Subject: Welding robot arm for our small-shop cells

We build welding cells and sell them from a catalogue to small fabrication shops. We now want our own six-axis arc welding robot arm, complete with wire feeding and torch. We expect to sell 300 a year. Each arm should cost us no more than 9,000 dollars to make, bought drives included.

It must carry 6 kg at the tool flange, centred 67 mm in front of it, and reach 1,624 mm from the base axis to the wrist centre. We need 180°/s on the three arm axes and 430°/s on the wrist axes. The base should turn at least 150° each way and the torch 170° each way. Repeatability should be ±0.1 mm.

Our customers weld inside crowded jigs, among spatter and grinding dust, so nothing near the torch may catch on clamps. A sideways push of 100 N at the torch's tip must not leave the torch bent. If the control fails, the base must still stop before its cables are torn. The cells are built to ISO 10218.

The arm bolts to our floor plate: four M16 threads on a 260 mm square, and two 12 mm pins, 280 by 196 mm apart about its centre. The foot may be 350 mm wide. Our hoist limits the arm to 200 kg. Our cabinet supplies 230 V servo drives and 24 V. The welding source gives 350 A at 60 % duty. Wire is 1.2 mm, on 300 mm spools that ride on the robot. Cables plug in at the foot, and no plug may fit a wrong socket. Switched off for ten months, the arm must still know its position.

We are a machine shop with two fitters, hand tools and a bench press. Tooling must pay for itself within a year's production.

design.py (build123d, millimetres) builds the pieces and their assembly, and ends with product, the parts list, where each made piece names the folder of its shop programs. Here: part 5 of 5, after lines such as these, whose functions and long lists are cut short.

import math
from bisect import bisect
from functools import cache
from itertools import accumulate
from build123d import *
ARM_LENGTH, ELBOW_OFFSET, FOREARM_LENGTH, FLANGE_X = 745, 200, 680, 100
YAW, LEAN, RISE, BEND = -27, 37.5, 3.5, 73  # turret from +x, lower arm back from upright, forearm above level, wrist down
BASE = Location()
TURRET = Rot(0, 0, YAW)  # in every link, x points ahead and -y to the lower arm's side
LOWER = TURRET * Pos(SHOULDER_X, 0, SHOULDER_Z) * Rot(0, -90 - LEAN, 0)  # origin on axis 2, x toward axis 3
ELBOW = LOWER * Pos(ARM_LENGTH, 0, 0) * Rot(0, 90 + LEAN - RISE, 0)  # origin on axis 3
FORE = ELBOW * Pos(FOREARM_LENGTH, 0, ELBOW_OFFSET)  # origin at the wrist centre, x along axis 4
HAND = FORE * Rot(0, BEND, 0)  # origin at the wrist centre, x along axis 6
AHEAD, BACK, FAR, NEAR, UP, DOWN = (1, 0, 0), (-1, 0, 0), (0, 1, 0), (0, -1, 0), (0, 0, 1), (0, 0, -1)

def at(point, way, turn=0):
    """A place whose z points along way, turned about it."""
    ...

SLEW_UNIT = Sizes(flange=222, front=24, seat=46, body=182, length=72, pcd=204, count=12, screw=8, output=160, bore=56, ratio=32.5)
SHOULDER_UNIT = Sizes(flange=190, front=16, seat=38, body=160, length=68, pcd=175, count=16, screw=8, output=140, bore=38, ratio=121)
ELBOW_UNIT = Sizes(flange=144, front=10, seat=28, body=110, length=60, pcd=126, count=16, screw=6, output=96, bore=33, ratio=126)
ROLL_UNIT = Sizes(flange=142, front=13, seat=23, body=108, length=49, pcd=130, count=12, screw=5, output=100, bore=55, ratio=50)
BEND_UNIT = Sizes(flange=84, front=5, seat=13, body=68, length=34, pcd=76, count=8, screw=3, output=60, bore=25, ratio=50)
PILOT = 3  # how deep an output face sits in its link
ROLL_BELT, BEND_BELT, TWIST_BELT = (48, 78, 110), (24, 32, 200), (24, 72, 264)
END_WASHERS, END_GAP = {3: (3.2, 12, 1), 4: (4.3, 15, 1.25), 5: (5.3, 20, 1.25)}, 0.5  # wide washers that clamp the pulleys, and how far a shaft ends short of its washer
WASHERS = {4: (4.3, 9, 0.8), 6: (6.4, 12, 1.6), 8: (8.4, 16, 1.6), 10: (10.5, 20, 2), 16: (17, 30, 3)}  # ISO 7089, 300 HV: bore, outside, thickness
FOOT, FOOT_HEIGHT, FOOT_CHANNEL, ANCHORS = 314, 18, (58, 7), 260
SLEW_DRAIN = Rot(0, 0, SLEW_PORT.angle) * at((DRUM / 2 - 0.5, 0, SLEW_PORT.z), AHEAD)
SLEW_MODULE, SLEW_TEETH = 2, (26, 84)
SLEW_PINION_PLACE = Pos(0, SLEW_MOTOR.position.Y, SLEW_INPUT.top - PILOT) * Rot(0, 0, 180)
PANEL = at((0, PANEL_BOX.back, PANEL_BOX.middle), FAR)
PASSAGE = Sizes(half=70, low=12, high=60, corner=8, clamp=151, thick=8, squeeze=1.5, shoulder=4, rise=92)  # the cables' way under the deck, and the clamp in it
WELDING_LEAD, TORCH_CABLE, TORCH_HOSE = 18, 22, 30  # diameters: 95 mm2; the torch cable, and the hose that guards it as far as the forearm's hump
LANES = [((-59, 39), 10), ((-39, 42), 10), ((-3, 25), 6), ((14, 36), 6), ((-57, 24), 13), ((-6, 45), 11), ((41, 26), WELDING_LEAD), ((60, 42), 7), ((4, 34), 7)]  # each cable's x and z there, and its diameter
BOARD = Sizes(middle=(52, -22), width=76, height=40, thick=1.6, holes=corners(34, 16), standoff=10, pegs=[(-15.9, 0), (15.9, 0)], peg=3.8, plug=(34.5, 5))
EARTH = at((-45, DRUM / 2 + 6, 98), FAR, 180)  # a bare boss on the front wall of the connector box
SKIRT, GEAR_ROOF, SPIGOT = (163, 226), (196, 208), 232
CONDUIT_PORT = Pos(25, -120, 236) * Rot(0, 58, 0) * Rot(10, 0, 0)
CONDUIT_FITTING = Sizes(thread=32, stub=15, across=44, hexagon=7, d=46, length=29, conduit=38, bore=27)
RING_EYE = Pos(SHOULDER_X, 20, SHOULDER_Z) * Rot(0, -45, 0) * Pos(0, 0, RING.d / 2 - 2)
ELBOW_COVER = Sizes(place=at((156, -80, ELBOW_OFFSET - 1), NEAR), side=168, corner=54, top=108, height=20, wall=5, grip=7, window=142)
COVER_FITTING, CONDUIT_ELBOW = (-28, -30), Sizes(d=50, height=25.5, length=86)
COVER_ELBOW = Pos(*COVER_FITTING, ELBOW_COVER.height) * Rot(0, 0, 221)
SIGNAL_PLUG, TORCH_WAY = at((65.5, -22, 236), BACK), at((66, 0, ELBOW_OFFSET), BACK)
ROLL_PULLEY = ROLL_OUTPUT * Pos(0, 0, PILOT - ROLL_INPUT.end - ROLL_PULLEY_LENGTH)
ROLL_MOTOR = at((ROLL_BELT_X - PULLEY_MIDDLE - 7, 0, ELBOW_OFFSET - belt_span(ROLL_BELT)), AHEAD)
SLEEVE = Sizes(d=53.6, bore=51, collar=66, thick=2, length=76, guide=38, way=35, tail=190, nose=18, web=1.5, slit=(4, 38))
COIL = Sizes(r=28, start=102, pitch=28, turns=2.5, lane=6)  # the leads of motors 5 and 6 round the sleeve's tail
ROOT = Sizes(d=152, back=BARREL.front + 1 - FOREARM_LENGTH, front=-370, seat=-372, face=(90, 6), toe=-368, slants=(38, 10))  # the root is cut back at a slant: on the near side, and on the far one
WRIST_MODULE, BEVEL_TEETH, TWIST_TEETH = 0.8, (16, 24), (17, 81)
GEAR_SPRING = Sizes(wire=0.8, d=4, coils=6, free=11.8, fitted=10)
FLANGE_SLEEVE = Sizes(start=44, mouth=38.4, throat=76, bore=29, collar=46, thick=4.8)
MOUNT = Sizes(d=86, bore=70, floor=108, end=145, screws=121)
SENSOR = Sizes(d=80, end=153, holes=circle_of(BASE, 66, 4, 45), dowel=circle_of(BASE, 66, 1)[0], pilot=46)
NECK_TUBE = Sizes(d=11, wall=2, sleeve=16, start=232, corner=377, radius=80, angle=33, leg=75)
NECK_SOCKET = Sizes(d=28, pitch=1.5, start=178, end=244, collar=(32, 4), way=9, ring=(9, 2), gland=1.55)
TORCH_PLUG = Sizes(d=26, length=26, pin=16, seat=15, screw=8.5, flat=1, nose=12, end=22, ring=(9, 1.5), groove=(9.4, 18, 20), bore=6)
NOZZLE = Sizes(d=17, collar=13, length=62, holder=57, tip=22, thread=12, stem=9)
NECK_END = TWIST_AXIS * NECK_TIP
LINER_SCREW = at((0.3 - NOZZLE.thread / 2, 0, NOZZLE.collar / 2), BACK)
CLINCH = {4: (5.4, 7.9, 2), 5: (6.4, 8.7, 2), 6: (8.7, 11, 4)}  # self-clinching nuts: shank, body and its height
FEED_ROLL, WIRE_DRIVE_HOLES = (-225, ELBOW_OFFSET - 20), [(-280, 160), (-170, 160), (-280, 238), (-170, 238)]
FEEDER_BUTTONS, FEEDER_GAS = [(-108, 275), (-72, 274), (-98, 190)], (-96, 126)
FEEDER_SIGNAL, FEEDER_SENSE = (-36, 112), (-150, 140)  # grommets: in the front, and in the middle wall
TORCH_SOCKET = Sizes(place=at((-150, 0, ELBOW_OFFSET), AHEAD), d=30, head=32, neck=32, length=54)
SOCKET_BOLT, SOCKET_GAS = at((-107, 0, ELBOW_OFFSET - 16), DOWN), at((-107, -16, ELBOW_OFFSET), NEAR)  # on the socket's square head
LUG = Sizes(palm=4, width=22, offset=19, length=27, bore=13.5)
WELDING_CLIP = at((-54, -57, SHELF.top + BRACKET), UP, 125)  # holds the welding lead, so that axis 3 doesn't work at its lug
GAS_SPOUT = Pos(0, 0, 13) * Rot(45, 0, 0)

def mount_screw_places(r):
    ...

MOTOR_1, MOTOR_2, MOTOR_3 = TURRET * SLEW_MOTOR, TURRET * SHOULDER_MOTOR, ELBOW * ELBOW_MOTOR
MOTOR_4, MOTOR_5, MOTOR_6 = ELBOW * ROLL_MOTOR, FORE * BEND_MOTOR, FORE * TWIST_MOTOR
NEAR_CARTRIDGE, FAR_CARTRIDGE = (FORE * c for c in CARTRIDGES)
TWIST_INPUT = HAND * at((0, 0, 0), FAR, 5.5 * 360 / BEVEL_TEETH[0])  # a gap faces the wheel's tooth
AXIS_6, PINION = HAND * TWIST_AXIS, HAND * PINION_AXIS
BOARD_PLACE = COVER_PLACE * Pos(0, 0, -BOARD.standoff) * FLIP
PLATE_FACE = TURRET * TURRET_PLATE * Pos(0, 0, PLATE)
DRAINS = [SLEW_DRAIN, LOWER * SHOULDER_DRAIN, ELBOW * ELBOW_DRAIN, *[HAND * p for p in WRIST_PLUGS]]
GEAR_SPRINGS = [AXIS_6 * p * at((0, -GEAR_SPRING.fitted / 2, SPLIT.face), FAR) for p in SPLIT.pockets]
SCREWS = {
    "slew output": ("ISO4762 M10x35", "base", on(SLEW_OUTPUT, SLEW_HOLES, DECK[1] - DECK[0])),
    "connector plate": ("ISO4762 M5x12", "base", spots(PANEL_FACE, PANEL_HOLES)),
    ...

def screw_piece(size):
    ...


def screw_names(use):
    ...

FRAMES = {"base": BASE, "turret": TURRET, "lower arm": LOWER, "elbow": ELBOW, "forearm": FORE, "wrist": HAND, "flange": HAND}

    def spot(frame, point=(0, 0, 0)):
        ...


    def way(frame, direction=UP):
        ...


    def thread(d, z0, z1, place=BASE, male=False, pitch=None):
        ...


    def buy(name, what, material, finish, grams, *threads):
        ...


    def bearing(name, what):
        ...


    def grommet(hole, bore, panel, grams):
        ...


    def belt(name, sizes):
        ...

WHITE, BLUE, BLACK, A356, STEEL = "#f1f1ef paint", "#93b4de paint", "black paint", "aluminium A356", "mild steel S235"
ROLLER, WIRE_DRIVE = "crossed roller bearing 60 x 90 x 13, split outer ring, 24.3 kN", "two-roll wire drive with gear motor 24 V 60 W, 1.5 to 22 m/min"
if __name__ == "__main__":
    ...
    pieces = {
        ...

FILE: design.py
        **belt("Roll belt", ROLL_BELT), **belt("Bend belt", BEND_BELT), **belt("Twist belt", TWIST_BELT),
        **buy("Bevel pinion", "straight bevel gear, module 0.8, 16 teeth, case hardened, lapped to its mate, flatted bore 6", "case-hardening steel 16MnCr5", "bright steel", 2.5),
        **buy("Bevel wheel", "straight bevel gear, module 0.8, 24 teeth, case hardened, lapped to its mate, flatted bore 6", "case-hardening steel 16MnCr5", "bright steel", 16),
        **bearing("Shaft", "BEARING 688"), **bearing("Pinion", "BEARING 6900"), **bearing("Wrist", "BEARING 6805"),
        **buy("Flange bearing outer ring", ROLLER, "bearing steel", "ground steel", 173), **buy("Flange bearing inner ring", ROLLER, "bearing steel", "ground steel", 127),
        **buy("Tube seal", "rotary shaft seal 50 x 72 x 8, type A, nbr", "rubber NBR", "black rubber", 22), **buy("Shoulder seal", "rotary shaft seal 35 x 52 x 7, type A, nbr", "rubber NBR", "black rubber", 11),
        **buy("Elbow seal", "rotary shaft seal 30 x 47 x 7, type A, nbr", "rubber NBR", "black rubber", 10), **buy("Flange seal", "rotary shaft seal 68 x 80 x 7, type A, nbr", "rubber NBR", "black rubber", 15),
        **buy("Harness connector", "heavy-duty connector size 10 B, bulkhead housing with 42-pole insert, 250 V 10 A", "aluminium", "grey paint", 190),
        **buy("Power connector", "heavy-duty connector size 16 B, bulkhead housing with 72-pole insert and earth contact, 250 V 10 A", "aluminium", "grey paint", 250),
        **buy("Inner seal", "rotary shaft seal 45 x 52 x 4, type A, nbr", "rubber NBR", "black rubber", 3), **buy("Lead clip", "P-clip 21, cushioned, band 12 wide", "stainless steel 304", "stainless steel", 13),
        **buy("Welding clip", "P-clip 18, cushioned, band 12 wide", "stainless steel 304", "black rubber", 11), **buy("Spring washer", "spring lock washer DIN 127 B M8", "spring steel", "zinc steel", 1.6),
        **buy("Conduit fitting", "straight conduit fitting M32 x 1.5, long thread, conduit 38", "PA6", "black plastic", 28, thread(CONDUIT_FITTING.thread, 0, -CONDUIT_FITTING.stub, male=True, pitch=1.5)),
        "Stop buffer": {"bought": "polyurethane buffer sleeve 15.5 x 22 x 20, 90 Shore A", "material": "TPU", "finish": "#d9902f plastic", "grams": 4, "flexible": True},
        **buy("Lock washer", "serrated lock washer DIN 6798 A 6.4", "spring steel", "zinc steel", 0.4), **buy("Key", "parallel key DIN 6885 A 2 x 2 x 8", "steel C45", "bright steel", 0.24),
        **{f"End washer M{d}": {"bought": "wide washer {} x {} x {}".format(*sizes), "material": "steel", "finish": "zinc steel"} for d, sizes in END_WASHERS.items()},
        **buy("Insulating bush", "insulating shoulder bush M6, 10 x 10, flange 18 x 2", "PPS-GF40", "black plastic", 1.5), **buy("Welding lug", "angled tube lug 95 mm2, M8", "copper, tinned", "tin", 53),
        **buy("Gas nipple", "angled gas nipple with insulating stem M8 x 1, hose 4 x 7", "brass and PPS", "brass", 22, thread(8, 0, -7, male=True, pitch=1)),
        "Circlip": {"bought": "external circlip DIN 471 45", "material": "spring steel", "finish": "blackened steel", "grams": 7.5, "flexible": True},
        "Neck sleeve": {"bought": "silicone-coated glass fibre sleeving 14 x 1, 250 C, 7 kV", "material": "silicone", "finish": "black rubber", "grams": 14, "flexible": True},
        "Case cap": {"bought": "domed rubber blanking plug for a 12 mm hole, 1.5 mm panel", "material": "rubber EPDM", "finish": "black rubber", "grams": 2.3, "flexible": True},
        **buy("Welding socket", "welding cable panel socket 70-95, 500 A, M24 x 1.5", "brass and phenolic", "black plastic", 110, thread(24, 0, -10, male=True, pitch=1.5)),
        **buy("Control plug", "circular panel connector GX20, 12 poles, 5 A, with plug", "zinc", "nickel", 55, thread(20, 0, -14, male=True, pitch=1)),
        **buy("Signal plug", "circular panel connector GX12, 4 poles, 5 A, with plug", "zinc", "nickel", 16, thread(12, 0, -8, male=True, pitch=1)),
        **buy("Sense plug", "single-pole panel socket M24 x 1.5 with angled plug, 100 V", "brass and phenolic", "black plastic", 70, thread(24, 0, -10, male=True, pitch=1.5)),
        **buy("Gas inlet", "bulkhead quick coupling M12 x 1 with angled nipple, hose 4 x 7", "brass", "nickel", 150, thread(12, 0, -12, male=True, pitch=1)),
        **grommet(8, 5, 1.5, 0.5), **grommet(12, 8, 3, 1), **grommet(40, 32, 8, 9),
        **buy("Earth terminal", "bare ring terminal 6 mm2, M6", "copper, tinned", "tin", 2.1), **buy("Drain plug", "taper screw plug DIN906 M8x1, steel, hexagon socket 4", STEEL, "blackened steel", 2.5, thread(8, 0, -8, male=True, pitch=1)),
        **buy("Push button", "panel push button 12, momentary, 24 V 2 A", "PA6", "black plastic", 6, thread(12, 0, -16, male=True, pitch=1)),
        **buy("Gas fitting", "bulkhead hose fitting M12 x 1, hose 4 x 7", "brass", "brass", 55, thread(12, 0, -12, male=True, pitch=1)),
        **buy("Gas valve", "solenoid gas valve 2/2, 24 V 5 W, M12 x 1", "brass", "black plastic", 140, thread(12, 0, -13, pitch=1)),
        **buy("Panel nut M12", "panel nut M12 x 1", "brass", "nickel", 3, thread(12, 0, 4, pitch=1)), **buy("Panel nut M20", "panel nut M20 x 1", "brass", "nickel", 6, thread(20, 0, 4, pitch=1)),
        **buy("Panel nut M24", "panel nut M24 x 1.5", "PA6", "black plastic", 3, thread(24, 0, 6, pitch=1.5)), **buy("Panel nut M32", "lock nut M32 x 1.5", "PA6", "grey plastic", 3, thread(32, 0, 6, pitch=1.5)),
        **buy("Hose elbow", "conduit elbow 90 degrees, short, M32 x 1.5", "PA6", "#b4b6b8 plastic", 45, thread(32, 0, -10, male=True, pitch=1.5)),
        **buy("Conduit elbow", "conduit elbow 90 degrees, long, M32 x 1.5, conduit 38", "PA6", "#f1f1ef plastic", 95, thread(32, 0, -7, male=True, pitch=1.5)),
        **buy("Motor lead elbow", "conduit elbow 90 degrees, M25 x 1.5", "PA6", "black plastic", 30, thread(25, 0, -9, male=True, pitch=1.5)),
        **buy("Hose clip", "P-clip 32, band 12 wide", "stainless steel 304", "stainless steel", 18), **buy("Saddle", "two-hole pipe saddle 34", "steel", WHITE, 30),
        **buy("Lifting eye", "eye bolt DIN580 M12, 340 kg, steel C15E", "forged steel C15E", WHITE, 163, thread(12, 0, -20.5, male=True)),
        **buy("Grease nipple", "grease nipple DIN 71412 A M6", "brass", "brass", 3, thread(6, 0, -5.5, male=True)), **buy("Hole plug", "blind rubber grommet for a 20 mm hole, 5 mm panel", "rubber EPDM", "white plastic", 3),
        **buy("Board standoff", "hexagon standoff M3 x 10, female", "brass", "brass", 1, thread(3, 0, BOARD.standoff)),
        **buy("Feeder standoff", "hexagon standoff M4 x 100, male and female", "aluminium", "aluminium", 11, thread(4, 0, -6, male=True), thread(4, 100, 90)),
        **buy("Wire drive", WIRE_DRIVE, "aluminium and steel", "dark grey paint", 1750, thread(24, -150, -168, at((0, 0, ELBOW_OFFSET), AHEAD), pitch=1.5)),
        **buy("Feed roll", WIRE_DRIVE, "tool steel", "bright steel", 165),
        **buy("Torch socket", "central torch socket, 400 A, M24 x 1.5", "brass", "brass", 410, thread(24, 0, -16, male=True, pitch=1.5),
              thread(8, 0, -11, TORCH_SOCKET.place.inverse() * SOCKET_BOLT), thread(8, 0, -8, TORCH_SOCKET.place.inverse() * SOCKET_GAS, pitch=1)),
        **buy("Collision sensor", "through-arm torch collision sensor, 24 V, normally closed", "aluminium and steel", "aluminium", 480,
              *[thread(4, SENSOR.end, SENSOR.end - 12, p) for p in SENSOR.holes], *[thread(3, 0, -8, p) for p in mount_screw_places(MOUNT.bore / 2)]),
        **buy("Contact tip", "contact tip M6 x 28, wire 1.2", "copper", "copper", 10, thread(6, 0, -6, male=True)),
        **buy("Tip holder", "contact tip holder with gas diffuser, M9 x 1, M12 x 1 and M6", "brass", "brass", 33, thread(NOZZLE.stem, 0, -10, male=True, pitch=1), thread(4, 0.3, -3, LINER_SCREW),
              thread(NOZZLE.thread, NOZZLE.collar, NOZZLE.collar + 14, male=True, pitch=1), thread(6, NOZZLE.holder, NOZZLE.holder - 8)),
        **buy("Gas nozzle", "insulated screw-on gas nozzle M12 x 1, conical, bore 11", "copper", "nickel", 55, thread(NOZZLE.thread, NOZZLE.collar, NOZZLE.collar + 14, pitch=1)),
        **buy("Torch plug", "end of a through-arm torch cable, 400 A, push-in pin 16", "brass", "brass", 135),
        **buy("Spool hub", "wire spool hub 50 with friction brake and retaining cap, for spools to 20 kg", "PA6-GF30", "black plastic", 230),
        "Neck seal": {"bought": "ORING 9x2", "material": "rubber FKM"}, "Plug seal": {"bought": "ORING 9x1.5", "material": "rubber FKM"}, **{f"Washer M{d}": {"bought": f"ISO7089 M{d}"} for d in WASHERS},
        "Dowel": {"bought": "ISO2338 4x12"}, "Index pin": {"bought": "ISO2338 3x12"},
        **buy("Output dowel", "diamond locating pin 8 x 20, hardened and ground, shank m6, head e7", "steel", "steel", 6),
        "Lock nut M12": {"bought": "ISO7040 M12"}, **{f"Clinch nut M{d}": {"bought": f"CLINCH M{d}"} for d in CLINCH},
        **{screw_piece(size): {"bought": size, "finish": "stainless steel" if size.startswith("ISO7380") or "M12" in size else "blackened steel"} for size, _, _ in SCREWS.values()},
    }
    pieces["Washer M16"]["finish"] = "blackened steel"
    pieces["Anchor bolt"] = {"bought": "anchor screw M16 with socket head, class 12.9", "material": "steel", "finish": "blackened steel", "hosted": True, "threads": [thread(16, 0, -FOOT_HEIGHT - WASHERS[16][2], male=True)]}

    def names(piece, *numbers):
        return [f"{piece}-{n}" for n in numbers or (1,)]

    def each(*pieces):
        return [f"{p}-1" for p in pieces]

    def housing(size, n):
        return [f"{size} motor {part}-{n}" for part in ("stator", "brake", "encoder")]

    floor_nuts, wall_nuts, post_nuts = names("Clinch nut M6", 1, 2, 3, 4, 5), names("Clinch nut M5", 1, 2, 3, 4) + names("Clinch nut M4", 3, 4, 5, 6), names("Clinch nut M4", 1, 2)
    cartridge_washers, connector_washers, battery_washers = (names("Washer M4", *range(*span)) for span in ((1, 7), (7, 15), (15, 17)))
    shoulder_washers, elbow_washers, bushes = names("Washer M10", *range(1, 13)), names("Washer M8", *range(1, 10)), names("Insulating bush", *range(1, 6))
    feeder_washers, root_washers, gear_springs = names("Washer M6", *range(1, 6)), names("Washer M6", *range(6, 12)), names("Gear spring", 1, 2, 3)
    bodies = {
        "base": each("Base", "Slew reducer output"),
        "turret": [*each("Turret", "Slew reducer case", "Tube seal", "Turret plate", "Hose elbow", "Panel nut M32", "Hose clip", "Turret hood", "Lifting eye", "Grease nipple", "Spool post", "Spool arm",
                         "Spool hub", "Lock nut M12", "Shoulder reducer case", "Shoulder seal"), "Grease nipple-3", *names("Lifting eye", 2, 3), *each("Tube mouth", "Lead clip", "Conduit fitting"), "Panel nut M32-2",
                   *housing("Large", 1), *housing("Large", 2)],
        "slew input": each("Slew reducer input", "Centre gear"),
        "slew rotor": each("Large motor rotor", "Slew pinion"),
        "shoulder rotor": ["Large motor rotor-2", "Shoulder reducer input gear-1"],
        "lower arm": [*each("Lower arm", "Shoulder reducer output", "Elbow reducer output"), *names("Saddle", 1, 2), "Grease nipple-2", "Drain plug-2", *names("Output dowel", 2, 3), *shoulder_washers, *elbow_washers],
        "elbow": [*each("Elbow housing", "Elbow reducer case", "Elbow seal", "Motor lead elbow", "Elbow cover", "Conduit elbow", "Roll motor bracket", "Roll belt", "Roll reducer case", "Feeder bracket",
                        "Feeder insulator", "Feeder chassis", "Feeder case", "Feeder back", "Feeder side", "Feeder lid", "Wire drive", "Torch socket", "Gas valve", "Control plug", "Panel nut M20", "Signal plug",
                        "Sense plug", "Gas inlet", "Grommet 8", "Grommet 12", "Grommet 40", "Case cap", "Socket bush", "Socket boot", "Welding lug", "Spring washer", "Welding clip", "Gas nipple", "Motor hatch"),
                  *housing("Medium", 1), *housing("Long", 1), *bushes, *feeder_washers, *names("Feeder standoff", 1, 2), *names("Push button", 1, 2, 3), *names("Panel nut M12", 2, 3, 4, 5),
                  "Drain plug-3", "Panel nut M24-2", "Gas fitting-2", "Washer M8-10", *floor_nuts, *wall_nuts, *post_nuts],
        "elbow rotor": each("Medium motor rotor", "Elbow reducer input gear"),
        "feed roll": each("Feed roll"),
        "roll input": each("Roll reducer input", "Roll pulley"),
        "roll rotor": each("Long motor rotor", "Pulley 48", "End washer M5"),
        "forearm": [*each("Forearm", "Roll reducer output", "Cable sleeve", "Hole plug", "Near forearm cover", "Far forearm cover", "Bend belt", "Twist belt", "Bend reducer output", "Wrist bearing inner ring"),
                    *housing("Small", 1), *housing("Mini", 1), *each("Motor plate", "Mini motor plate", "Cartridge shim"), "Output dowel-4", *root_washers,
                    *names("Bearing cartridge", 1, 2), *names("Shaft bearing outer ring", 1, 2, 3, 4), *cartridge_washers],
        "bend input": [*each("Bend shaft", "Shaft spacer", "Bend reducer wave generator", "Generator nut", "Pulley 32", "Key"), "End washer M3-2", *names("Shaft bearing inner ring", 1, 2)],
        "bend rotor": each("Small motor rotor", "Pulley 24", "End washer M4"),
        "wrist": [*each("Wrist body", "Bend reducer case", "Wrist bearing outer ring", "Bearing spacer", "Flange bearing outer ring", "Bearing cup", "Flange seal", "Inner seal"), *names("Pinion bearing outer ring", 1, 2),
                  *names("Drain plug", 4, 5, 6)],
        "twist pinion": [*each("Pinion shaft", "Bevel wheel"), *names("Pinion bearing inner ring", 1, 2)],
        "twist input": [*each("Twist shaft", "Bevel pinion", "Pulley 72"), "Key-2", "Shaft spacer-2", "End washer M3-3", *names("Shaft bearing inner ring", 3, 4)],
        "twist rotor": each("Mini motor rotor", "Mini pulley", "End washer M3"),
        "flange": each("Tool flange", "Flange gear", "Flange bearing inner ring", "Dowel", "Torch mount", "Flange sleeve", "Collision sensor", "Torch body", "Neck socket", "Torch plug", "Plug seal", "Neck seal",
                       "Torch neck", "Neck jacket", "Tip holder", "Band bush", "Nozzle band", "Contact tip", "Gas nozzle", "Index pin", "Neck collar", "Neck sleeve", "Neck nut", "Nut cap", "Split gear", "Circlip")
        + ["Dowel-2", *gear_springs],  # the split gear moves on its hub by hundredths only
    }
    for use, (_, body, _) in SCREWS.items():
        bodies[body] += screw_names(use)

    def hinge(name, on, moves, place, direction=UP, span=None):
        return {"name": name, "type": "hinge", "on": on, "moves": moves, "at": spot(place), "axis": way(place, direction), **({"range": span} if span else {})}

    def inner(body, on, place):
        return hinge(body, on, body, place)

    def put(what, place, direction=UP, travel=60):
        return {"put": [what] if isinstance(what, str) else what, "from": way(place, direction), "travel": travel}

    def led(what, frame, *moves):
        """Put in by several straight moves, listed from its place outward."""
        return {"put": [what] if isinstance(what, str) else what, "path": [[round(a - b, 3) for a, b in zip(spot(frame, move), spot(frame))] for move in moves]}

    def screw_in(use, clear=12):
        size, _, places = SCREWS[use]
        travel = int(size.split("x")[1]) + clear
        if all(way(p) == way(places[0]) for p in places):
            return [put(screw_names(use), places[0], UP, travel)]
        return [put(name, p, UP, travel) for name, p in zip(screw_names(use), places)]

    def group(name, first, *steps):
        return {"group": name, "steps": [{"put": [first] if isinstance(first, str) else first}, *steps]}

    def motor(size, n):
        return [*housing(size, n), f"{size} motor rotor-{n}"]

    def rings(name, n=1):
        return [f"{name} bearing {ring} ring-{n}" for ring in ("outer", "inner")]

    def belt_motor(axis, size, place, plate, pulley, washer):
        return group(f"drive {axis}", motor(size, 1), put(plate, place), *screw_in(f"motor {axis}"), put(pulley, place), put(washer, place), *screw_in(f"motor {axis} pulley"))

    # Pilots, covers and plates go on with liquid gasket. The belts go on with their motors slid in, before the plates' screws are tight; the leads are pulled in before each cover goes on.
    order = [
        {"put": ["Base-1"]}, put("Harness clamp-1", BASE, FAR, 50), put("Earth terminal-1", EARTH, UP, 100), put("Lock washer-1", EARTH, UP, 100), *screw_in("earth"),
        put(each("Cable tube", "Stop pin"), BASE, UP, 130), put("Stop buffer-1", BASE), put("Drain plug-1", SLEW_DRAIN, UP, 20),
        group("slew reducer", each("Slew reducer case", "Slew reducer output", "Slew reducer input"), put("Output dowel-1", BASE, DOWN), put("Centre gear-1", BASE), *screw_in("centre gear")),
        group("turret", "Turret-1", put("Tube mouth-1", BASE, DOWN, 90), put("Tube seal-1", BASE, DOWN, 90), put("@slew reducer", BASE, DOWN, 90), *screw_in("slew case")),
        put("@turret", BASE, UP, 140), *screw_in("slew output"),
        group("connector plate", "Connector plate-1", put(each("Power connector", "Harness connector"), PANEL), put(connector_washers, PANEL), *screw_in("connectors"), put(each("Welding socket", "Gas fitting"), PANEL),
              put(each("Panel nut M24", "Panel nut M12"), PANEL, DOWN)),
        group("battery", "Battery cover-1", put(names("Board standoff", 1, 2, 3, 4), PANEL, DOWN), *screw_in("board standoffs"), put("Battery board-1", PANEL, DOWN), *screw_in("board")),
        put("@connector plate", PANEL), *screw_in("connector plate"), put("@battery", PANEL), put(battery_washers, PANEL), *screw_in("battery cover"),
        put([*names("Lifting eye", 1, 2), *names("Grease nipple", 1, 3)], BASE), put("Lifting eye-3", TURRET * RING_EYE), put("Lead clip-1", BASE), *screw_in("lead clip"),
        group("drive 1", motor("Large", 1), put("Slew pinion-1", MOTOR_1), *screw_in("slew pinion")), put("@drive 1", BASE, UP, 360), *screw_in("motor 1"),
        group("shoulder reducer", each("Shoulder reducer case", "Shoulder reducer output"), put("Output dowel-2", TURRET, NEAR)),
        put("Shoulder seal-1", TURRET, NEAR), put("@shoulder reducer", TURRET, NEAR), *screw_in("shoulder case"),
        group("drive 2", motor("Large", 2), put("Shoulder reducer input gear-1", MOTOR_2), *screw_in("shoulder gear")), put("@drive 2", TURRET, FAR, 160), *screw_in("motor 2"),
        led("Turret hood-1", TURRET, (0, 0, 15), (-14, 0, 0), (0, 0, 150)), *screw_in("hood"),
        put("Conduit fitting-1", TURRET * CONDUIT_PORT, UP, 70), led("Panel nut M32-2", TURRET, tuple(Vector(way(CONDUIT_PORT)) * -9), (-36, 0, 9), (0, -90, 0)),
        group("turret plate", "Turret plate-1", put("Hose elbow-1", PLATE_FACE), put("Panel nut M32-1", PLATE_FACE, DOWN)), put("@turret plate", PLATE_FACE), *screw_in("turret plate"),
        put("Hose clip-1", PLATE_FACE), *screw_in("hose clip"),
        put("Lower arm-1", TURRET, NEAR, 140), put([*shoulder_washers, "Drain plug-2"], TURRET, NEAR), *screw_in("shoulder hub"),
        group("drive 4", motor("Long", 1), put("Pulley 48-1", MOTOR_4), put("End washer M5-1", MOTOR_4), *screw_in("motor 4 pulley")),
        group("roll reducer", each("Roll reducer case", "Roll reducer output", "Roll reducer input"), put("Output dowel-4", ELBOW, AHEAD), put("Roll pulley-1", ELBOW, BACK), *screw_in("roll pulley")),
        group("drive 3", motor("Medium", 1), put("Elbow reducer input gear-1", MOTOR_3), *screw_in("elbow gear")),
        group("elbow reducer", each("Elbow reducer case", "Elbow reducer output"), put("Output dowel-3", ELBOW, NEAR)),
        group("elbow", "Elbow housing-1", put("Elbow seal-1", ELBOW, NEAR), put("@elbow reducer", ELBOW, NEAR), *screw_in("elbow case"),
              put("@drive 3", ELBOW, FAR, 130), *screw_in("motor 3"), put(["Motor lead elbow-1", "Drain plug-3"], ELBOW, FAR), put(each("Signal plug", "Grommet 40"), ELBOW, BACK),
              put("@roll reducer", ELBOW, AHEAD, 90), *screw_in("roll case"), led("Roll motor bracket-1", ELBOW, (-22, 0, 0), (0, 0, 50), (0, -170, 0)), *screw_in("roll bracket"),
              put("@drive 4", ELBOW, BACK, 180), *screw_in("motor 4"), {"put": ["Roll belt-1"], "in_place": "threaded"}, put("Motor hatch-1", ELBOW, BACK, 20), *screw_in("motor hatch")),
        put("@elbow", TURRET, FAR, 160), put(elbow_washers, TURRET, NEAR), *screw_in("elbow hub"), put([*names("Saddle", 1, 2), "Grease nipple-2"], TURRET, NEAR), *screw_in("saddles"),
        put("Cable sleeve-1", FORE, AHEAD, 200), put("Forearm-1", FORE, AHEAD),  # the wrist motors' leads pass the open bores with their plugs on, and are laid into the sleeve through its slit
        led(root_washers[:1] + root_washers[2:], FORE, (20, 0, 0), (0, 0, -150)), led(root_washers[1], FORE, (12, 0, 0), (0, 0, 4), (200, 0, 0)), *screw_in("forearm root"), put("Hole plug-1", FORE, AHEAD, 20),
        group("pinion", "Pinion shaft-1", put(rings("Pinion", 2), PINION, DOWN), put("Bearing spacer-1", PINION, DOWN), put(rings("Pinion", 1), PINION, DOWN), put("Bevel wheel-1", PINION, DOWN)),
        group("split gear", "Flange gear-1", put(gear_springs, AXIS_6, DOWN, 20), put("Split gear-1", AXIS_6, DOWN, 20), put("Circlip-1", AXIS_6, DOWN, 20)),
        group("flange", "Bearing cup-1", put(rings("Flange"), AXIS_6, DOWN), put("Flange seal-1", AXIS_6), put("Tool flange-1", AXIS_6), put("@split gear", AXIS_6, DOWN), *screw_in("tool flange"), put("Dowel-1", AXIS_6)),
        group("bend reducer", each("Bend reducer case", "Bend reducer output", "Bend reducer wave generator"), put("Generator nut-1", NEAR_CARTRIDGE, DOWN, 20)),
        group("wrist", "Wrist body-1", put("Inner seal-1", AXIS_6), *[put(f"Drain plug-{n}", DRAINS[n - 1], UP, 20) for n in (4, 5, 6)],
              put("@pinion", PINION, UP, 95), *screw_in("bearing spacer"), put("@flange", AXIS_6), *screw_in("bearing cup"), put(rings("Wrist"), HAND, FAR),
              put("@bend reducer", HAND, NEAR), *screw_in("bend case")),
        put("@wrist", FORE, AHEAD, 150),
        group("near cartridge", "Bearing cartridge-1", put(rings("Shaft", 1), NEAR_CARTRIDGE, DOWN), put("Shaft spacer-1", NEAR_CARTRIDGE), put(rings("Shaft", 2), NEAR_CARTRIDGE), put("Bend shaft-1", NEAR_CARTRIDGE, DOWN),
              put("Key-1", NEAR_CARTRIDGE, AHEAD, 10)),
        group("far cartridge", "Bearing cartridge-2", put(rings("Shaft", 3), FAR_CARTRIDGE, DOWN), put("Shaft spacer-2", FAR_CARTRIDGE), put(rings("Shaft", 4), FAR_CARTRIDGE), put("Twist shaft-1", FAR_CARTRIDGE, DOWN),
              put("Bevel pinion-1", FAR_CARTRIDGE, DOWN), put("Key-2", TWIST_INPUT, AHEAD, 10)),
        put("@near cartridge", NEAR_CARTRIDGE), *screw_in("near cartridge"), put("Pulley 32-1", NEAR_CARTRIDGE), put("End washer M3-2", NEAR_CARTRIDGE), *screw_in("bend pulley"),  # it draws the wave generator onto its shaft
        *screw_in("leg plug"), put("Cartridge shim-1", FAR_CARTRIDGE), put("@far cartridge", FAR_CARTRIDGE), put(cartridge_washers, FAR_CARTRIDGE), *screw_in("far cartridge"),
        put("Pulley 72-1", FAR_CARTRIDGE), put("End washer M3-3", FAR_CARTRIDGE), *screw_in("twist pulley"),
        belt_motor(5, "Small", MOTOR_5, "Motor plate-1", "Pulley 24-1", "End washer M4-1"), put("@drive 5", MOTOR_5, UP, 135), *screw_in("near motor plate"),
        belt_motor(6, "Mini", MOTOR_6, "Mini motor plate-1", "Mini pulley-1", "End washer M3-1"), put("@drive 6", MOTOR_6, UP, 135), *screw_in("far motor plate"),
        {"put": each("Bend belt", "Twist belt"), "in_place": "threaded"},
        put("Near forearm cover-1", FORE, NEAR), *screw_in("near cover"), put("Far forearm cover-1", FORE, FAR), *screw_in("far cover"),
        group("elbow cover", "Elbow cover-1", put("Conduit elbow-1", ELBOW, NEAR)), put("@elbow cover", ELBOW, NEAR), *screw_in("elbow cover"),
        put("Feeder bracket-1", ELBOW, BACK, 170), *screw_in("feeder bracket"), put("Feeder insulator-1", ELBOW), put("Welding clip-1", ELBOW), *screw_in("welding clip"),
        group("feeder", "Feeder chassis-1", put(floor_nuts, ELBOW, UP, 15), put(wall_nuts, ELBOW, NEAR, 15), put(post_nuts, ELBOW, FAR, 15),
              put("Feeder case-1", ELBOW, UP, 210), put("Case cap-1", ELBOW, UP, 15), put("Feeder back-1", ELBOW, BACK), put("Grommet 12-1", ELBOW, NEAR, 110), put(each("Wire drive", "Feed roll"), ELBOW, FAR, 130), *screw_in("wire drive"),
              put("Socket bush-1", ELBOW, AHEAD), put("Torch socket-1", ELBOW, AHEAD, 70), *[put(name, ELBOW, DOWN) for name in ("Welding lug-1", "Washer M8-10", "Spring washer-1")], *screw_in("welding lug"),
              put("Gas valve-1", ELBOW, NEAR, 90), put(["Gas fitting-2", "Grommet 8-1", *names("Push button", 1, 2, 3)], ELBOW, AHEAD), put(names("Panel nut M12", 2, 3, 4), ELBOW, BACK, 18),
              put(each("Control plug", "Sense plug", "Gas inlet"), ELBOW, BACK), put(["Panel nut M20-1", "Panel nut M24-2", "Panel nut M12-5"], ELBOW, AHEAD, 20),
              put(names("Feeder standoff", 1, 2), ELBOW, NEAR, 120), put("Feeder side-1", ELBOW, NEAR), *screw_in("feeder side"), put("Feeder lid-1", ELBOW, FAR), *screw_in("feeder lid"),
              put("Socket boot-1", ELBOW, AHEAD), put("Gas nipple-1", ELBOW, NEAR, 20)),
        put("@feeder", ELBOW), put(bushes, ELBOW, DOWN, 20), put(feeder_washers, ELBOW, DOWN, 15), *screw_in("feeder"),
        group("spool bracket", "Spool arm-1", put("Spool hub-1", TURRET, FAR), *screw_in("spool hub"), put("Lock nut M12-1", TURRET, FAR, 110), put("Spool post-1", TURRET, NEAR), *screw_in("spool arm")),
        put("@spool bracket", TURRET, FAR, 100), *screw_in("spool post"),
        put("Torch mount-1", AXIS_6), *screw_in("torch mount"), put("Flange sleeve-1", AXIS_6, UP, 110), put("Collision sensor-1", AXIS_6), *screw_in("sensor"), put("Dowel-2", AXIS_6),
        group("torch plug", "Torch plug-1", put("Plug seal-1", AXIS_6, UP, 15)),
        group("torch body", "Torch body-1", put("Neck socket-1", AXIS_6, DOWN, 110), put(each("Neck seal", "Index pin"), AXIS_6, UP, 80), put("@torch plug", AXIS_6, DOWN), *screw_in("torch plug", 25)),
        put("@torch body", AXIS_6), *screw_in("torch body"),
        # the jacket slides over the conductor while both are straight, and they are bent as one
        group("neck", "Torch neck-1", {"put": ["Neck jacket-1"], "along": "Torch neck-1"}, put("Neck collar-1", AXIS_6, DOWN), {"put": ["Neck sleeve-1"], "along": "Neck jacket-1"},
              *[{"put": [name], "along": "Neck sleeve-1"} for name in each("Neck nut", "Nut cap")]), put("@neck", AXIS_6, UP, 80),
        put("Tip holder-1", HAND * NECK_END), *screw_in("liner"), *[put(name, HAND * NECK_END, UP, 80) for name in each("Band bush", "Nozzle band", "Contact tip", "Gas nozzle")],
        *[led(names(piece, *pair), BASE, (0, 0, 25), (0, side * 160, 0)) for piece in ("Washer M16", "Anchor bolt") for pair, side in (((1, 2), -1), ((3, 4), 1))],
    ]

    # Electrics. The drivers, each rail's breaker or fuse, the stop chain and the welding source stand in cabinets of their own; their cables plug into the base.
    #   Rail 230 V AC, 3 phases, 6 kVA, through two contactors that the stop buttons open: six servo drivers, which trip on overload, on the power connector
    #     motors 1 and 2, 10 A (30 A peak): 4 x 1.5 mm2 each, three poles a phase; motor 3, 4.4 A (13 A): 4 x 1 mm2, two poles a phase; motors 4 to 6, 2.6, 1.6 and 1 A (8, 5 and 3 A): 4 x 0.5 mm2 each
    #     with the brakes' 12, that is 45 of its 72 poles
    #     protective earth: from that connector's earth contact to the base's bare earth face, and by the fourth core of each motor's lead to the link that carries it
    #   Rail 24 V DC, 5 A, from the controller: six brakes (0.9, 0.9, 0.4 and 3 x 0.3 A), each on its driver's brake output, by a pair in its motor's power lead; they close when the rail drops
    #   Rail 5 V DC, 1.2 A, from the drivers: six encoders, each on its driver's serial input, by two pairs in its encoder lead, on the harness connector
    #   Rail 3.6 V DC, 1 mA, from the battery board (one C cell of 9 Ah, a year switched off): the encoders' turn counters, by the battery lead and a third pair in each encoder lead
    #   Rail 24 V DC, 4 A, from the welding source: wire drive 2.5 A, gas valve 0.2 A, and the inch, retract and gas test buttons, by the control cable and the harness connector (24 and 12 of its 42 poles)
    #   Collision sensor, normally closed, 24 V 20 mA: in the stop chain, by the sensor lead, the signal plug and the feeder's control cable
    #   Welding current, 350 A at 60 %: welding socket, welding lead (95 mm2, 105 C; 300 A steady in the bundle, against 271), its lug, torch socket, torch cable, its plug, neck socket, collar, neck, tip holder, contact tip; it returns by the work's own lead
    #   Gas: base fitting, hose, the feeder's inlet, valve, gas nipple, torch socket, torch cable, neck, tip holder, nozzle
    #   Wire: spool, the feeder's rear guide, rolls, liner, contact tip; the spool, its wire and the hose that leads it to the feeder are left off
    #   Leads that share a trunk, conduit or sleeve are drawn as one, and the plugs at which they part under the elbow cover are left off
    def cable(d, *legs, finish="black rubber"):
        """legs: a body, then points in its frame. A point may end in the direction that the cable has there."""
        marks = [(body, FRAMES[body], p) for body, *points in legs for p in points]
        line = [Vector(spot(frame, p[:3])) for _, frame, p in marks]
        chords = [b - a for a, b in zip(line, line[1:])]
        ways = [chords[0], *(a / a.length**2 + b / b.length**2 for a, b in zip(chords, chords[1:])), chords[-1]]
        return {"d": d, "finish": finish, "through": [[body, list(q), way(frame, p[3]) if len(p) > 3 else way(BASE, tuple(w))] for (body, frame, p), q, w in zip(marks, line, ways)]}

    def up_the_base(n, start, place, *points):
        """From the connector plate, through lane n of the clamp, and in a quarter circle up into the cable tube, where it lies at place; then on in the turret."""
        (across, height), d = LANES[n]
        u, v, _ = spot(TURRET, (*place, 0))
        inward, radius, up = Vector(u - across, v - PASSAGE.clamp).normalized(), PASSAGE.rise - height, Vector(UP)
        centre = Vector(u, v, PASSAGE.rise) - inward * radius
        arc = [(*(centre + (inward * math.sin(t) - up * math.cos(t)) * radius), tuple(inward * math.cos(t) + up * math.sin(t))) for t in (0, math.pi / 4, math.pi / 2)]
        return cable(d, ("base", (*start, NEAR), (across, PASSAGE.clamp, height, NEAR), *arc), ("turret", (*place, GEAR_ROOF[0], UP), *points))

    def through_port(y, *depths):
        """Points along the conduit's fitting on the turret, y off its axis."""
        return [(*spot(CONDUIT_PORT, (0, y, z)), way(CONDUIT_PORT)) for z in depths]

    def along_axis_4(d, lane, before, *points):
        """From the conduit elbow into a loose coil round the sleeve's tail, through the sleeve in its own lane, and on in the forearm.
        At 190 degrees either way the coil has 3 turns of radius 23 or 2 of radius 35, so the leads bend and don't twist."""
        c, r, side = COIL, (SLEEVE.bore + SLEEVE.guide) / 4, math.radians(20 * lane - 30)
        coil = [(c.start + c.lane * lane + c.pitch * t / math.tau, c.r * math.sin(t), ELBOW_OFFSET - c.r * math.cos(t), (c.pitch / math.tau, c.r * math.cos(t), c.r * math.sin(t)))
                for t in (k * math.pi / 2 for k in range(round(4 * c.turns)))]
        y, z, rear = r * math.sin(side), r * math.cos(side), ROOT.back + PILOT - SLEEVE.length
        turning = [(x - FOREARM_LENGTH, u, v - ELBOW_OFFSET, tangent) for x, u, v, tangent in coil[-1:]]
        if lane == 0:  # the farthest lane is reached over the top of the tail
            turning.append((rear - 26, c.r / 3, r + 1))
        return cable(d, ("elbow", *before, *coil[:-1]), ("forearm", *turning, (rear, y, z, AHEAD), (ROOT.front - 8, y, z, AHEAD), *points))

    plug, lead = NECK_SOCKET.start - TORCH_PLUG.length + 1, NECK_TUBE.radius * math.tan(math.radians(NECK_TUBE.angle / 2))
    hose_end, bow = (-236, 2, 0, (1, 0, 0.28)), [(-196, 2, 17), (-164, 2, 36), (-93, 2, 49), (-26, 2, 22)]
    knee = ELBOW_COVER.place * COVER_ELBOW * Pos(0, 0, CONDUIT_ELBOW.height)
    mouth = (*spot(knee, (CONDUIT_ELBOW.length + 10, 0, 0)), way(knee, BACK))

    def fitting(x, z):
        """A lead's points from the end of the conduit round the elbow's knee, at x and z from its middle."""
        u, y, v = spot(knee)
        return [mouth, (*(Vector(spot(knee, (30, 0, 3))) + Vector(x, 0, z)), mouth[3]), (u + x, y + 24, v + z, FAR)]

    cables = [
        # power and encoder leads of motors 1 and 2, the two trunks for axes 3 to 6, and the welding set's three
        up_the_base(0, (-79, 226, 55), (-6, -13.5), (-36, -18, 235), (-49, -22, 239), (-97, -21, 250), (-114, 2, 269), (-113.5, 42, 288.5, FAR), (-121, 91, 324), (-109, 103, 342), (-81, 110, 354.5, AHEAD)),
        up_the_base(1, (-67, 226, 67), (-14.5, 3.5), (-27, -4, 228), (-32, -6, 233), (-95, -5, 256), (-102, 4, 266), (-103.5, 42, 288.5, FAR), (-108, 79, 312), (-104, 89, 383), (-83, 103, 423), (-20, 150, 440), (89, 174.5, 440, AHEAD)),
        up_the_base(2, (-31, 226, 65), (-7, 12.5), (-22, 16, 228), (-63, 9, 238), (-96, 7, 252), (-108.5, 42, 281.5, FAR), (-128, 82, 304), (-133, 91, 334), (-112, 104, 388), (-61, 110, 394.5, AHEAD)),
        up_the_base(3, (-15, 226, 93), (-14, 11.5), (-28, 4, 238), (-70, -8, 254), (-103, -10, 267), (-108.5, 42, 295.5, FAR), (-116, 75, 327), (-101, 87, 431), (0, 196, 442), (109, 214.5, 440, AHEAD)),
        up_the_base(4, (-70, 226, 36), (5.5, -13.5), (-7, -22, 229), (-22, -37, 240), (-38, -63, 238), (-37, -89, 230), (-20, -110, 222), *through_port(-6, -12, 14)),
        up_the_base(5, (-23, 226, 69), (2, 15.5), (4, -2, 237), (-7, -33, 246), (-19, -58, 237), (-20, -77, 228), (-10, -96, 223), *through_port(7, -12, 14)),
        up_the_base(6, (32, 220, 40), (-0.5, 1), (-17, -9, 238), (-40, -26, 252), (-71, -53, 246), (-87, -68, 234), (-115, -97, 226), (-132, -140, 229.7, NEAR), (-132, -165, 229.7, NEAR)),
        up_the_base(7, (72, 229, 44), (15, -9), (7, -16, 251), (-47, -61, 257), (-92, -69, 249), (-129, -90, 242), (-127, -140, 241.8, NEAR), (-127, -165, 241.8, NEAR)),
        up_the_base(8, (-15, 226, 84), (-12, -5), (-45, -16, 230), (-81, -22, 236), (-120, -48, 239), (-139, -91, 242), (-137, -140, 241.8, NEAR), (-137, -165, 241.8, NEAR)),
        # battery lead, with slack to draw the board out
        cable(4, ("base", (*spot(BOARD_PLACE, (*BOARD.plug, BOARD.thick + 7)), NEAR), (84, 190, 95), (60, 172, 92), (30, 176, 102), (-4, 182, 108), (-26, 200, 100), (-31, 226, 90, FAR))),
        cable(4, ("base", (-85, 226, 92, NEAR), (-87, 196, 96), (-80, 171, 98), (*spot(EARTH, (16, 0, 2.75)), AHEAD)), finish="green plastic"),  # earth lead
        # the corrugated conduit that takes both trunks past axes 2 and 3; its ribs are left off
        cable(CONDUIT_FITTING.conduit, ("turret", *through_port(0, CONDUIT_FITTING.hexagon + 1, CONDUIT_FITTING.length), (111, -150, 292), (155, -160, 354)),
              ("lower arm", (-11, -150, 16), (48, -129, -3), (124, -101, -3), (220, -110, 0), (320, -126, 0), (440, -133, 0), (550, -126, 0), (620, -141, 1), (690, -150, -5)),
              ("elbow", (14, -138, 30), mouth)),
        # the welding set in its sleeve, outside the lower arm, and where it parts at the elbow
        cable(30, ("turret", (-120, -177, 225.6, (0.82, 0, -0.57)), (-50, -175, 210), (57, -169, 226, AHEAD), (130, -180, 216), (200, -235, 212), (228, -312, 256), (193, -355, 336), (131, -340, 418)),
              ("lower arm", (142, -290, 27), (270, -240, 6), (402, -200, -8), (510, -182.5, 0, AHEAD), (570, -191, -1), (636, -200, 14), (706, -205, 32)), ("elbow", (-30, -203, -22))),
        cable(38, ("lower arm", (560, -190, -3), (636, -200, 14), (712, -205, 34))),
        cable(WELDING_LEAD, ("lower arm", (700, -205, 31)), ("elbow", (-28, -203, -20), (-32, -175, 67), (-49, -118, 107), (*spot(WELDING_CLIP, (0, WELDING_LEAD / 2 + 12, WELDING_LEAD / 2 + 2)), way(WELDING_CLIP, AHEAD)),
                                                             (-98, -32, 119, (-0.4, 0.6, 0.7)), (*spot(SOCKET_BOLT, (0, LUG.offset, LUG.length)), UP))),  # welding lead
        cable(7, ("lower arm", (700, -205, 33)), ("elbow", (-50, -203, -24), (-142, -190, 3), (-246, -165, 27), (-306, -140, 42), (-362, -124, 105), (-381, -116, 144), (-386, -108, 182, UP))),  # gas hose
        cable(8, ("lower arm", (700, -205, 29)), ("elbow", (-50, -200, -19), (-142, -186, 8), (-246, -161, 33), (-302, -140, 52), (-337, -117, 88), (-346, -88, 138, UP))),  # voltage sense lead, which branches off the welding set
        cable(7, ("lower arm", (600, -196, 8)), ("elbow", (-44, -205, -111), (-177, -200, -126), (-325, -185, -133), (-481, -165, -100), (-568, -145, -66), (-602, -130, 4), (-562, -105, 94),
                                                 (-490, -80, 152), (-432, -60, 176), (-379, -52, 181, AHEAD))),  # control cable
        cable(7, ("elbow", (-85, -96, 126, AHEAD), (-66, -108, 108), (-88, -126, 92), (-112, -132, 116), (-112, -114, 150), (-110, -72, 168), (*spot(SOCKET_GAS * GAS_SPOUT, (0, 0, 15)), (0, 1, 1)))),  # gas, from the valve to the torch socket
        # inside the feeder: gas hose, and the leads of wire drive, gas valve, buttons and voltage sense
        cable(7, ("elbow", (-317, -108, 198, AHEAD), (-284, -104, 177), (-262, -98, 142), (-222, -96, 126, AHEAD), (-179, -96, 126, AHEAD))),
        cable(5, ("elbow", (-314, -52, 181, AHEAD), (-284, -56, 182), (-254, -62, 182))),
        cable(4, ("elbow", (-314, -52, 176, AHEAD), (-280, -66, 158), (-220, -72, 142), (-178, -68, 146), (-152, -64, 138))),
        *[cable(3, ("elbow", (-314, -52, 186, AHEAD), (-250, -72, 228), (-180, y, (z + 240) / 2), (-138, y, z, AHEAD))) for y, z in FEEDER_BUTTONS],
        cable(5, ("elbow", (-318, -88, 156, (1, 0, -0.8)), (-270, -62, 136), (-180, -50, 136), (-150, -26, 140, FAR), (-154, -6, 156), (-165, 0, 184))),
        # the torch cable, through axes 4, 5 and 6. Its hose ends under the hump; the bare cable lies in a slack bow between the fork's legs, and bends no tighter than 80 anywhere in the range of axis 5
        cable(TORCH_HOSE, ("elbow", (*spot(TORCH_SOCKET.place, (0, 0, TORCH_SOCKET.length)), AHEAD), (60, 0, ELBOW_OFFSET, AHEAD), (110, 2, ELBOW_OFFSET, AHEAD)),
              ("forearm", (ROOT.front, 2, 0, AHEAD), (-301, 2, -6), hose_end)),
        cable(TORCH_CABLE, ("forearm", hose_end, *bow), ("wrist", (40, 2, 4.5), (FLANGE_SLEEVE.throat, 2, 2.5)), ("flange", (112, 2, 1), (plug, 0, 0, AHEAD))),
        cable(4, ("flange", (plug, 0, 0, AHEAD), (NECK_TUBE.corner - lead, 0, 0, AHEAD), *[(*spot(NECK_END, (0, 0, z)), way(NECK_END)) for z in (lead - NECK_TUBE.leg, NOZZLE.holder - 9)]), finish="bright steel"),  # its liner
        # motor 3: out through the lead elbow, in a sleeve to the motor
        cable(7, ("elbow", *fitting(-8, -3), (124, -62, 156), (134, -41, 126), (132, -24, 90), (134, 12, 62), (139, 50, 55, FAR), (139, 90, 55, FAR))),
        cable(5, ("elbow", *fitting(0, -9), (132, -62, 152), (143, -40, 124), (141, -23, 91), (143, 10, 66), (146, 48, 55, FAR), (146, 90, 55, FAR))),
        cable(14, ("elbow", (133, 98, 42), (119, 108, 12), (105, 126, -24), (72, 140, -64))),
        cable(7, ("elbow", (82, 137, -54), (58, 127, -62), (32, 118, -37, (-0.65, 0, 0.76)))),
        cable(5, ("elbow", (80, 139, -57), (34, 152, -82), (-12, 155, -88), (-30, 154, -62), (-12, 149, -38), (18, 147, -27))),
        # motors 4, 5 and 6, power with brake and encoder each, and the collision sensor
        cable(6, ("elbow", *fitting(7, -6), (130, -60, 141), (122, -38, 123), (117, -5, 76), (117, 45, 81), (118, 55, 102), (118, 51, 122), (117.5, 36.6, ROLL_MOTOR.position.Z, NEAR))),
        cable(5, ("elbow", *fitting(-9, 5), (115, -58, 158), (114, -35, 124), (110, -26, 102), (106, 3, 88), (97, 38, 91), (93.5, 46, 113.5, UP), (93.5, 28.6, ROLL_MOTOR.position.Z, NEAR))),
        along_axis_4(6, 0, [*fitting(-4, 3), (110, -52, 171)], (-357, -12, 38, UP), (-350, -28, 63), (-323, -39, 70, AHEAD)),
        along_axis_4(5, 1, [*fitting(0, 8), (116, -52, 175)], (-356, -4, 38, UP), (-347, -26, 54), (-322, -39, 54, AHEAD)),
        along_axis_4(5, 2, [*fitting(6, 9), (122, -52, 175)], (-356, 4, 40, UP), (-353, 10, 72), (-330, 22, 91), (-300, 36, 88), (-256, 43, 70, AHEAD)),
        along_axis_4(6, 3, [*fitting(8, 3), (128, -52, 171)], (-357, 12, 38, UP), (-354, 20, 70), (-330, 34, 89), (-298, 44, 84), (-280, 44, 62), (-256, 43, 54, AHEAD)),
        cable(4, ("elbow", (SIGNAL_PLUG.position.X + 8, SIGNAL_PLUG.position.Y, SIGNAL_PLUG.position.Z, AHEAD), (85, -24, 226), (87, -20, 210), (102, -15.3, ELBOW_OFFSET, AHEAD)),
              ("forearm", (ROOT.front, -15.3, 0, AHEAD), (-301, -15.5, -6), (-236, -15.5, 0), *[(x, -12, z) for x, _, z in bow]), ("wrist", (40, -11.5, 4), (FLANGE_SLEEVE.throat, -11.5, 1)), ("flange", (112, -11.5, 0, AHEAD), (136, -19, 0))),
        cable(4, ("elbow", (25, SIGNAL_PLUG.position.Y, SIGNAL_PLUG.position.Z, BACK), (3, -24, 212), (4, -27, 160), (-8, -24, 112), (-51, -20, 98), (-87, -24, 102), (-103, -31, 106), (-122, *FEEDER_SIGNAL, BACK),
                  (-170, -36, 117), (-250, -36, 122), (-288, -42, 150), (-314, -48, 178, BACK))),  # from the signal plug into the feeder, to the control plug
    ]

    front = YAW + 90  # the base's front is toward -y
    product = {
        "name": "Six-axis arc welding robot",
        "yearly": 300,
        "pieces": pieces,
        "bodies": bodies,
        "joins": [
            ["Tube seal-1", "Turret-1", "press"], ["Shoulder seal-1", "Turret-1", "press"], ["Elbow seal-1", "Elbow housing-1", "press"], ["Flange seal-1", "Bearing cup-1", "press"],
            *[[f"Shaft bearing outer ring-{n}", f"Bearing cartridge-{(n + 1) // 2}", "press"] for n in (1, 2, 3, 4)],
            *[[f"Shaft bearing inner ring-{n}", "Bend shaft-1" if n < 3 else "Twist shaft-1", "press"] for n in (1, 2, 3, 4)],
            *[[f"Pinion bearing {ring} ring-{n}", seat_of, "press"] for n in (1, 2) for ring, seat_of in (("outer", "Wrist body-1"), ("inner", "Pinion shaft-1"))],
            ["Wrist bearing outer ring-1", "Wrist body-1", "press"],  # its inner ring floats on the far cartridge
            ["Bevel pinion-1", "Twist shaft-1", "glue"], ["Bevel wheel-1", "Pinion shaft-1", "glue"],  # retaining compound that lets go when warmed; the flats carry the torque
            ["Cable tube-1", "Base-1", "glue"], ["Stop pin-1", "Base-1", "glue"], ["Neck socket-1", "Torch body-1", "glue"],  # retaining compound, and epoxy
            ["Neck collar-1", "Torch neck-1", "solder"], ["Neck collar-1", "Neck jacket-1", "solder"], ["Nut cap-1", "Neck nut-1", "glue"], ["Index pin-1", "Neck socket-1", "press"], ["Dowel-2", "Collision sensor-1", "press"],  # silver braze; epoxy
            ["Stop buffer-1", "Stop pin-1", "press"], ["Inner seal-1", "Wrist body-1", "press"], ["Circlip-1", "Flange gear-1", "snap"],
            *[[f"Output dowel-{n}", f"{axis} reducer output-1", "press"] for n, axis in enumerate(("Slew", "Shoulder", "Elbow", "Roll"), 1)],
            ["Harness clamp-1", "Base-1", "press"], *[[nut, "Feeder chassis-1", "press"] for nut in floor_nuts + wall_nuts + post_nuts], ["Dowel-1", "Tool flange-1", "press"],
            ["Hole plug-1", "Forearm-1", "snap"], ["Grommet 8-1", "Feeder case-1", "snap"], ["Case cap-1", "Feeder case-1", "snap"], ["Grommet 12-1", "Feeder chassis-1", "snap"], ["Grommet 40-1", "Elbow housing-1", "snap"],
            ["Feeder case-1", "Feeder chassis-1", "weld"], ["Feeder back-1", "Feeder chassis-1", "weld"],  # TIG stitches
        ],
        "joints": [
            hinge("slew", "base", "turret", BASE, UP, [-168 - front, 168 - front]),  # the controller's limits; the hard stop stands at 170.7 either way
            hinge("shoulder", "turret", "lower arm", LOWER, FAR, [LEAN - 80, LEAN + 150]),  # further forward, the lower arm would meet the turret
            hinge("elbow", "lower arm", "elbow", ELBOW, NEAR, [LEAN - RISE - 90, LEAN - RISE + 94]),  # further back, the feeder would meet the lower arm
            hinge("roll", "elbow", "forearm", FORE, AHEAD, [-190, 190]),
            hinge("bend", "forearm", "wrist", FORE, FAR, [-110 - BEND, 130 - BEND]),
            hinge("twist", "wrist", "flange", HAND, AHEAD, [-190, 190]),
            inner("slew input", "turret", TURRET), inner("slew rotor", "turret", TURRET * SLEW_PINION_PLACE), inner("shoulder rotor", "turret", MOTOR_2), inner("elbow rotor", "elbow", MOTOR_3),
            inner("roll input", "elbow", ELBOW * ROLL_PULLEY), inner("roll rotor", "elbow", MOTOR_4), inner("bend input", "forearm", NEAR_CARTRIDGE), inner("bend rotor", "forearm", MOTOR_5),
            inner("twist pinion", "wrist", PINION), inner("twist rotor", "forearm", MOTOR_6),
            inner("twist input", "wrist", TWIST_INPUT),  # it runs in the forearm's far cartridge, on axis 5; its angle is counted from the wrist, whose bevel wheel it turns
            inner("feed roll", "elbow", ELBOW * at((FEED_ROLL[0], 0, FEED_ROLL[1]), FAR)),
        ],
        "couples": [
            {"follows": "slew input", "drive": "slew", "ratio": -SLEW_UNIT.ratio, "between": each("Slew reducer input", "Slew reducer output"), "unit": True},
            {"follows": "slew rotor", "drive": "slew input", "ratio": -SLEW_TEETH[1] / SLEW_TEETH[0], "between": each("Slew pinion", "Centre gear")},
            {"follows": "shoulder rotor", "drive": "shoulder", "ratio": -SHOULDER_UNIT.ratio, "between": each("Shoulder reducer input gear", "Shoulder reducer output"), "unit": True},
            {"follows": "elbow rotor", "drive": "elbow", "ratio": -ELBOW_UNIT.ratio, "between": each("Elbow reducer input gear", "Elbow reducer output"), "unit": True},
            {"follows": "roll input", "drive": "roll", "ratio": -ROLL_UNIT.ratio, "between": each("Roll reducer input", "Roll reducer output"), "unit": True},
            {"follows": "roll rotor", "drive": "roll input", "between": each("Pulley 48", "Roll pulley"), "belt": "Roll belt-1"},
            {"follows": "bend input", "drive": "bend", "ratio": -BEND_UNIT.ratio - 1, "between": each("Bend reducer wave generator", "Bend reducer case"), "unit": True},  # the case turns
            {"follows": "bend rotor", "drive": "bend input", "between": each("Pulley 24", "Pulley 32"), "belt": "Bend belt-1"},
            {"follows": "twist pinion", "drive": "twist", "ratio": -TWIST_TEETH[1] / TWIST_TEETH[0], "between": each("Pinion shaft", "Flange gear")},
            {"follows": "twist input", "drive": "twist pinion", "ratio": -BEVEL_TEETH[1] / BEVEL_TEETH[0], "between": each("Bevel pinion", "Bevel wheel")},
            {"follows": "twist rotor", "drive": "twist input", "between": each("Mini pulley", "Pulley 72"), "belt": "Twist belt-1"},  # the motor also follows axis 5, 3 to 1
        ],
        # rated: the lesser of what the gearing bears and motor x ratio x efficiency
        "drives": [
            {"joint": "slew", "by": ["Large motor stator-1", "Large motor rotor-1"], "rated": 490, "peak": 1225, "speed": 180, "brake": True},  # 6.4 N m x 105
            {"joint": "shoulder", "by": ["Large motor stator-2", "Large motor rotor-2"], "rated": 600, "peak": 1500, "speed": 180, "brake": True},  # 6.4 N m x 121
            {"joint": "elbow", "by": ["Medium motor stator-1", "Medium motor rotor-1"], "rated": 240, "peak": 610, "speed": 205, "brake": True},  # 2.4 N m x 126
            {"joint": "roll", "by": each("Long motor stator", "Long motor rotor"), "rated": 28, "peak": 84, "speed": 430, "brake": True},  # 1.27 N m x 81, less 0.85 N m of drag at the reducer's input
            {"joint": "bend", "by": each("Small motor stator", "Small motor rotor"), "rated": 24, "peak": 56, "speed": 430, "brake": True},  # 0.64 N m x 68
            # 0.32 N m x 21.4; the brake slips at 8 N m, under the 10 that the bevel gears bear
            {"joint": "twist", "by": each("Mini motor stator", "Mini motor rotor"), "rated": 5, "peak": 10, "speed": 630, "brake": True, "with": "bend"},
            {"joint": "feed roll", "by": each("Wire drive", "Feed roll"), "rated": 2, "peak": 4, "speed": 1050},  # 100 N on the wire, 22 m/min
        ],
        "tools": [{"on": "Tool flange-1", "at": spot(HAND, (167, 0, 0)), "payload_kg": 6}],  # the point is the payload's centre, not the wire's tip
        "springs": [{"copy": name, "from": ["flange", spot(p)], "to": ["flange", spot(p, (0, 0, GEAR_SPRING.fitted))]} for name, p in zip(gear_springs, GEAR_SPRINGS)],
        "cables": cables,
        "order": order,
        "show": [
            {"move": {"slew": -55, "shoulder": 42, "elbow": 14, "bend": -8}, "seconds": 1.5},
            {"move": {"shoulder": 62, "elbow": 22, "roll": 25, "bend": -22, "twist": -100}, "seconds": 1},
            {"move": {"slew": -20, "roll": -25, "twist": 100, "feed roll": 1440}, "seconds": 2.5, "steady": True},
            {"move": {"slew": 0, "shoulder": 0, "elbow": 0, "roll": 0, "bend": 0, "twist": 0}, "seconds": 1.5},
        ],
        "stands": False,
        "mounted": ["Base-1"],
        "part_of": "arc welding cell",
        "spec": {
            "grams": 177000,
            "volts": 230,
            # 15 l/min through the torch; before it the gas runs in hoses and through the solenoid valve
            "flows": [{"of": "argon", "bar": 0.5, "in": spot(AXIS_6, (0, 0, NECK_SOCKET.start - TORCH_PLUG.length + 3)), "out": spot(HAND * NECK_END, (4.5, 0, NOZZLE.collar + NOZZLE.length - 2)), "bore": 1.5}],
        },
    }
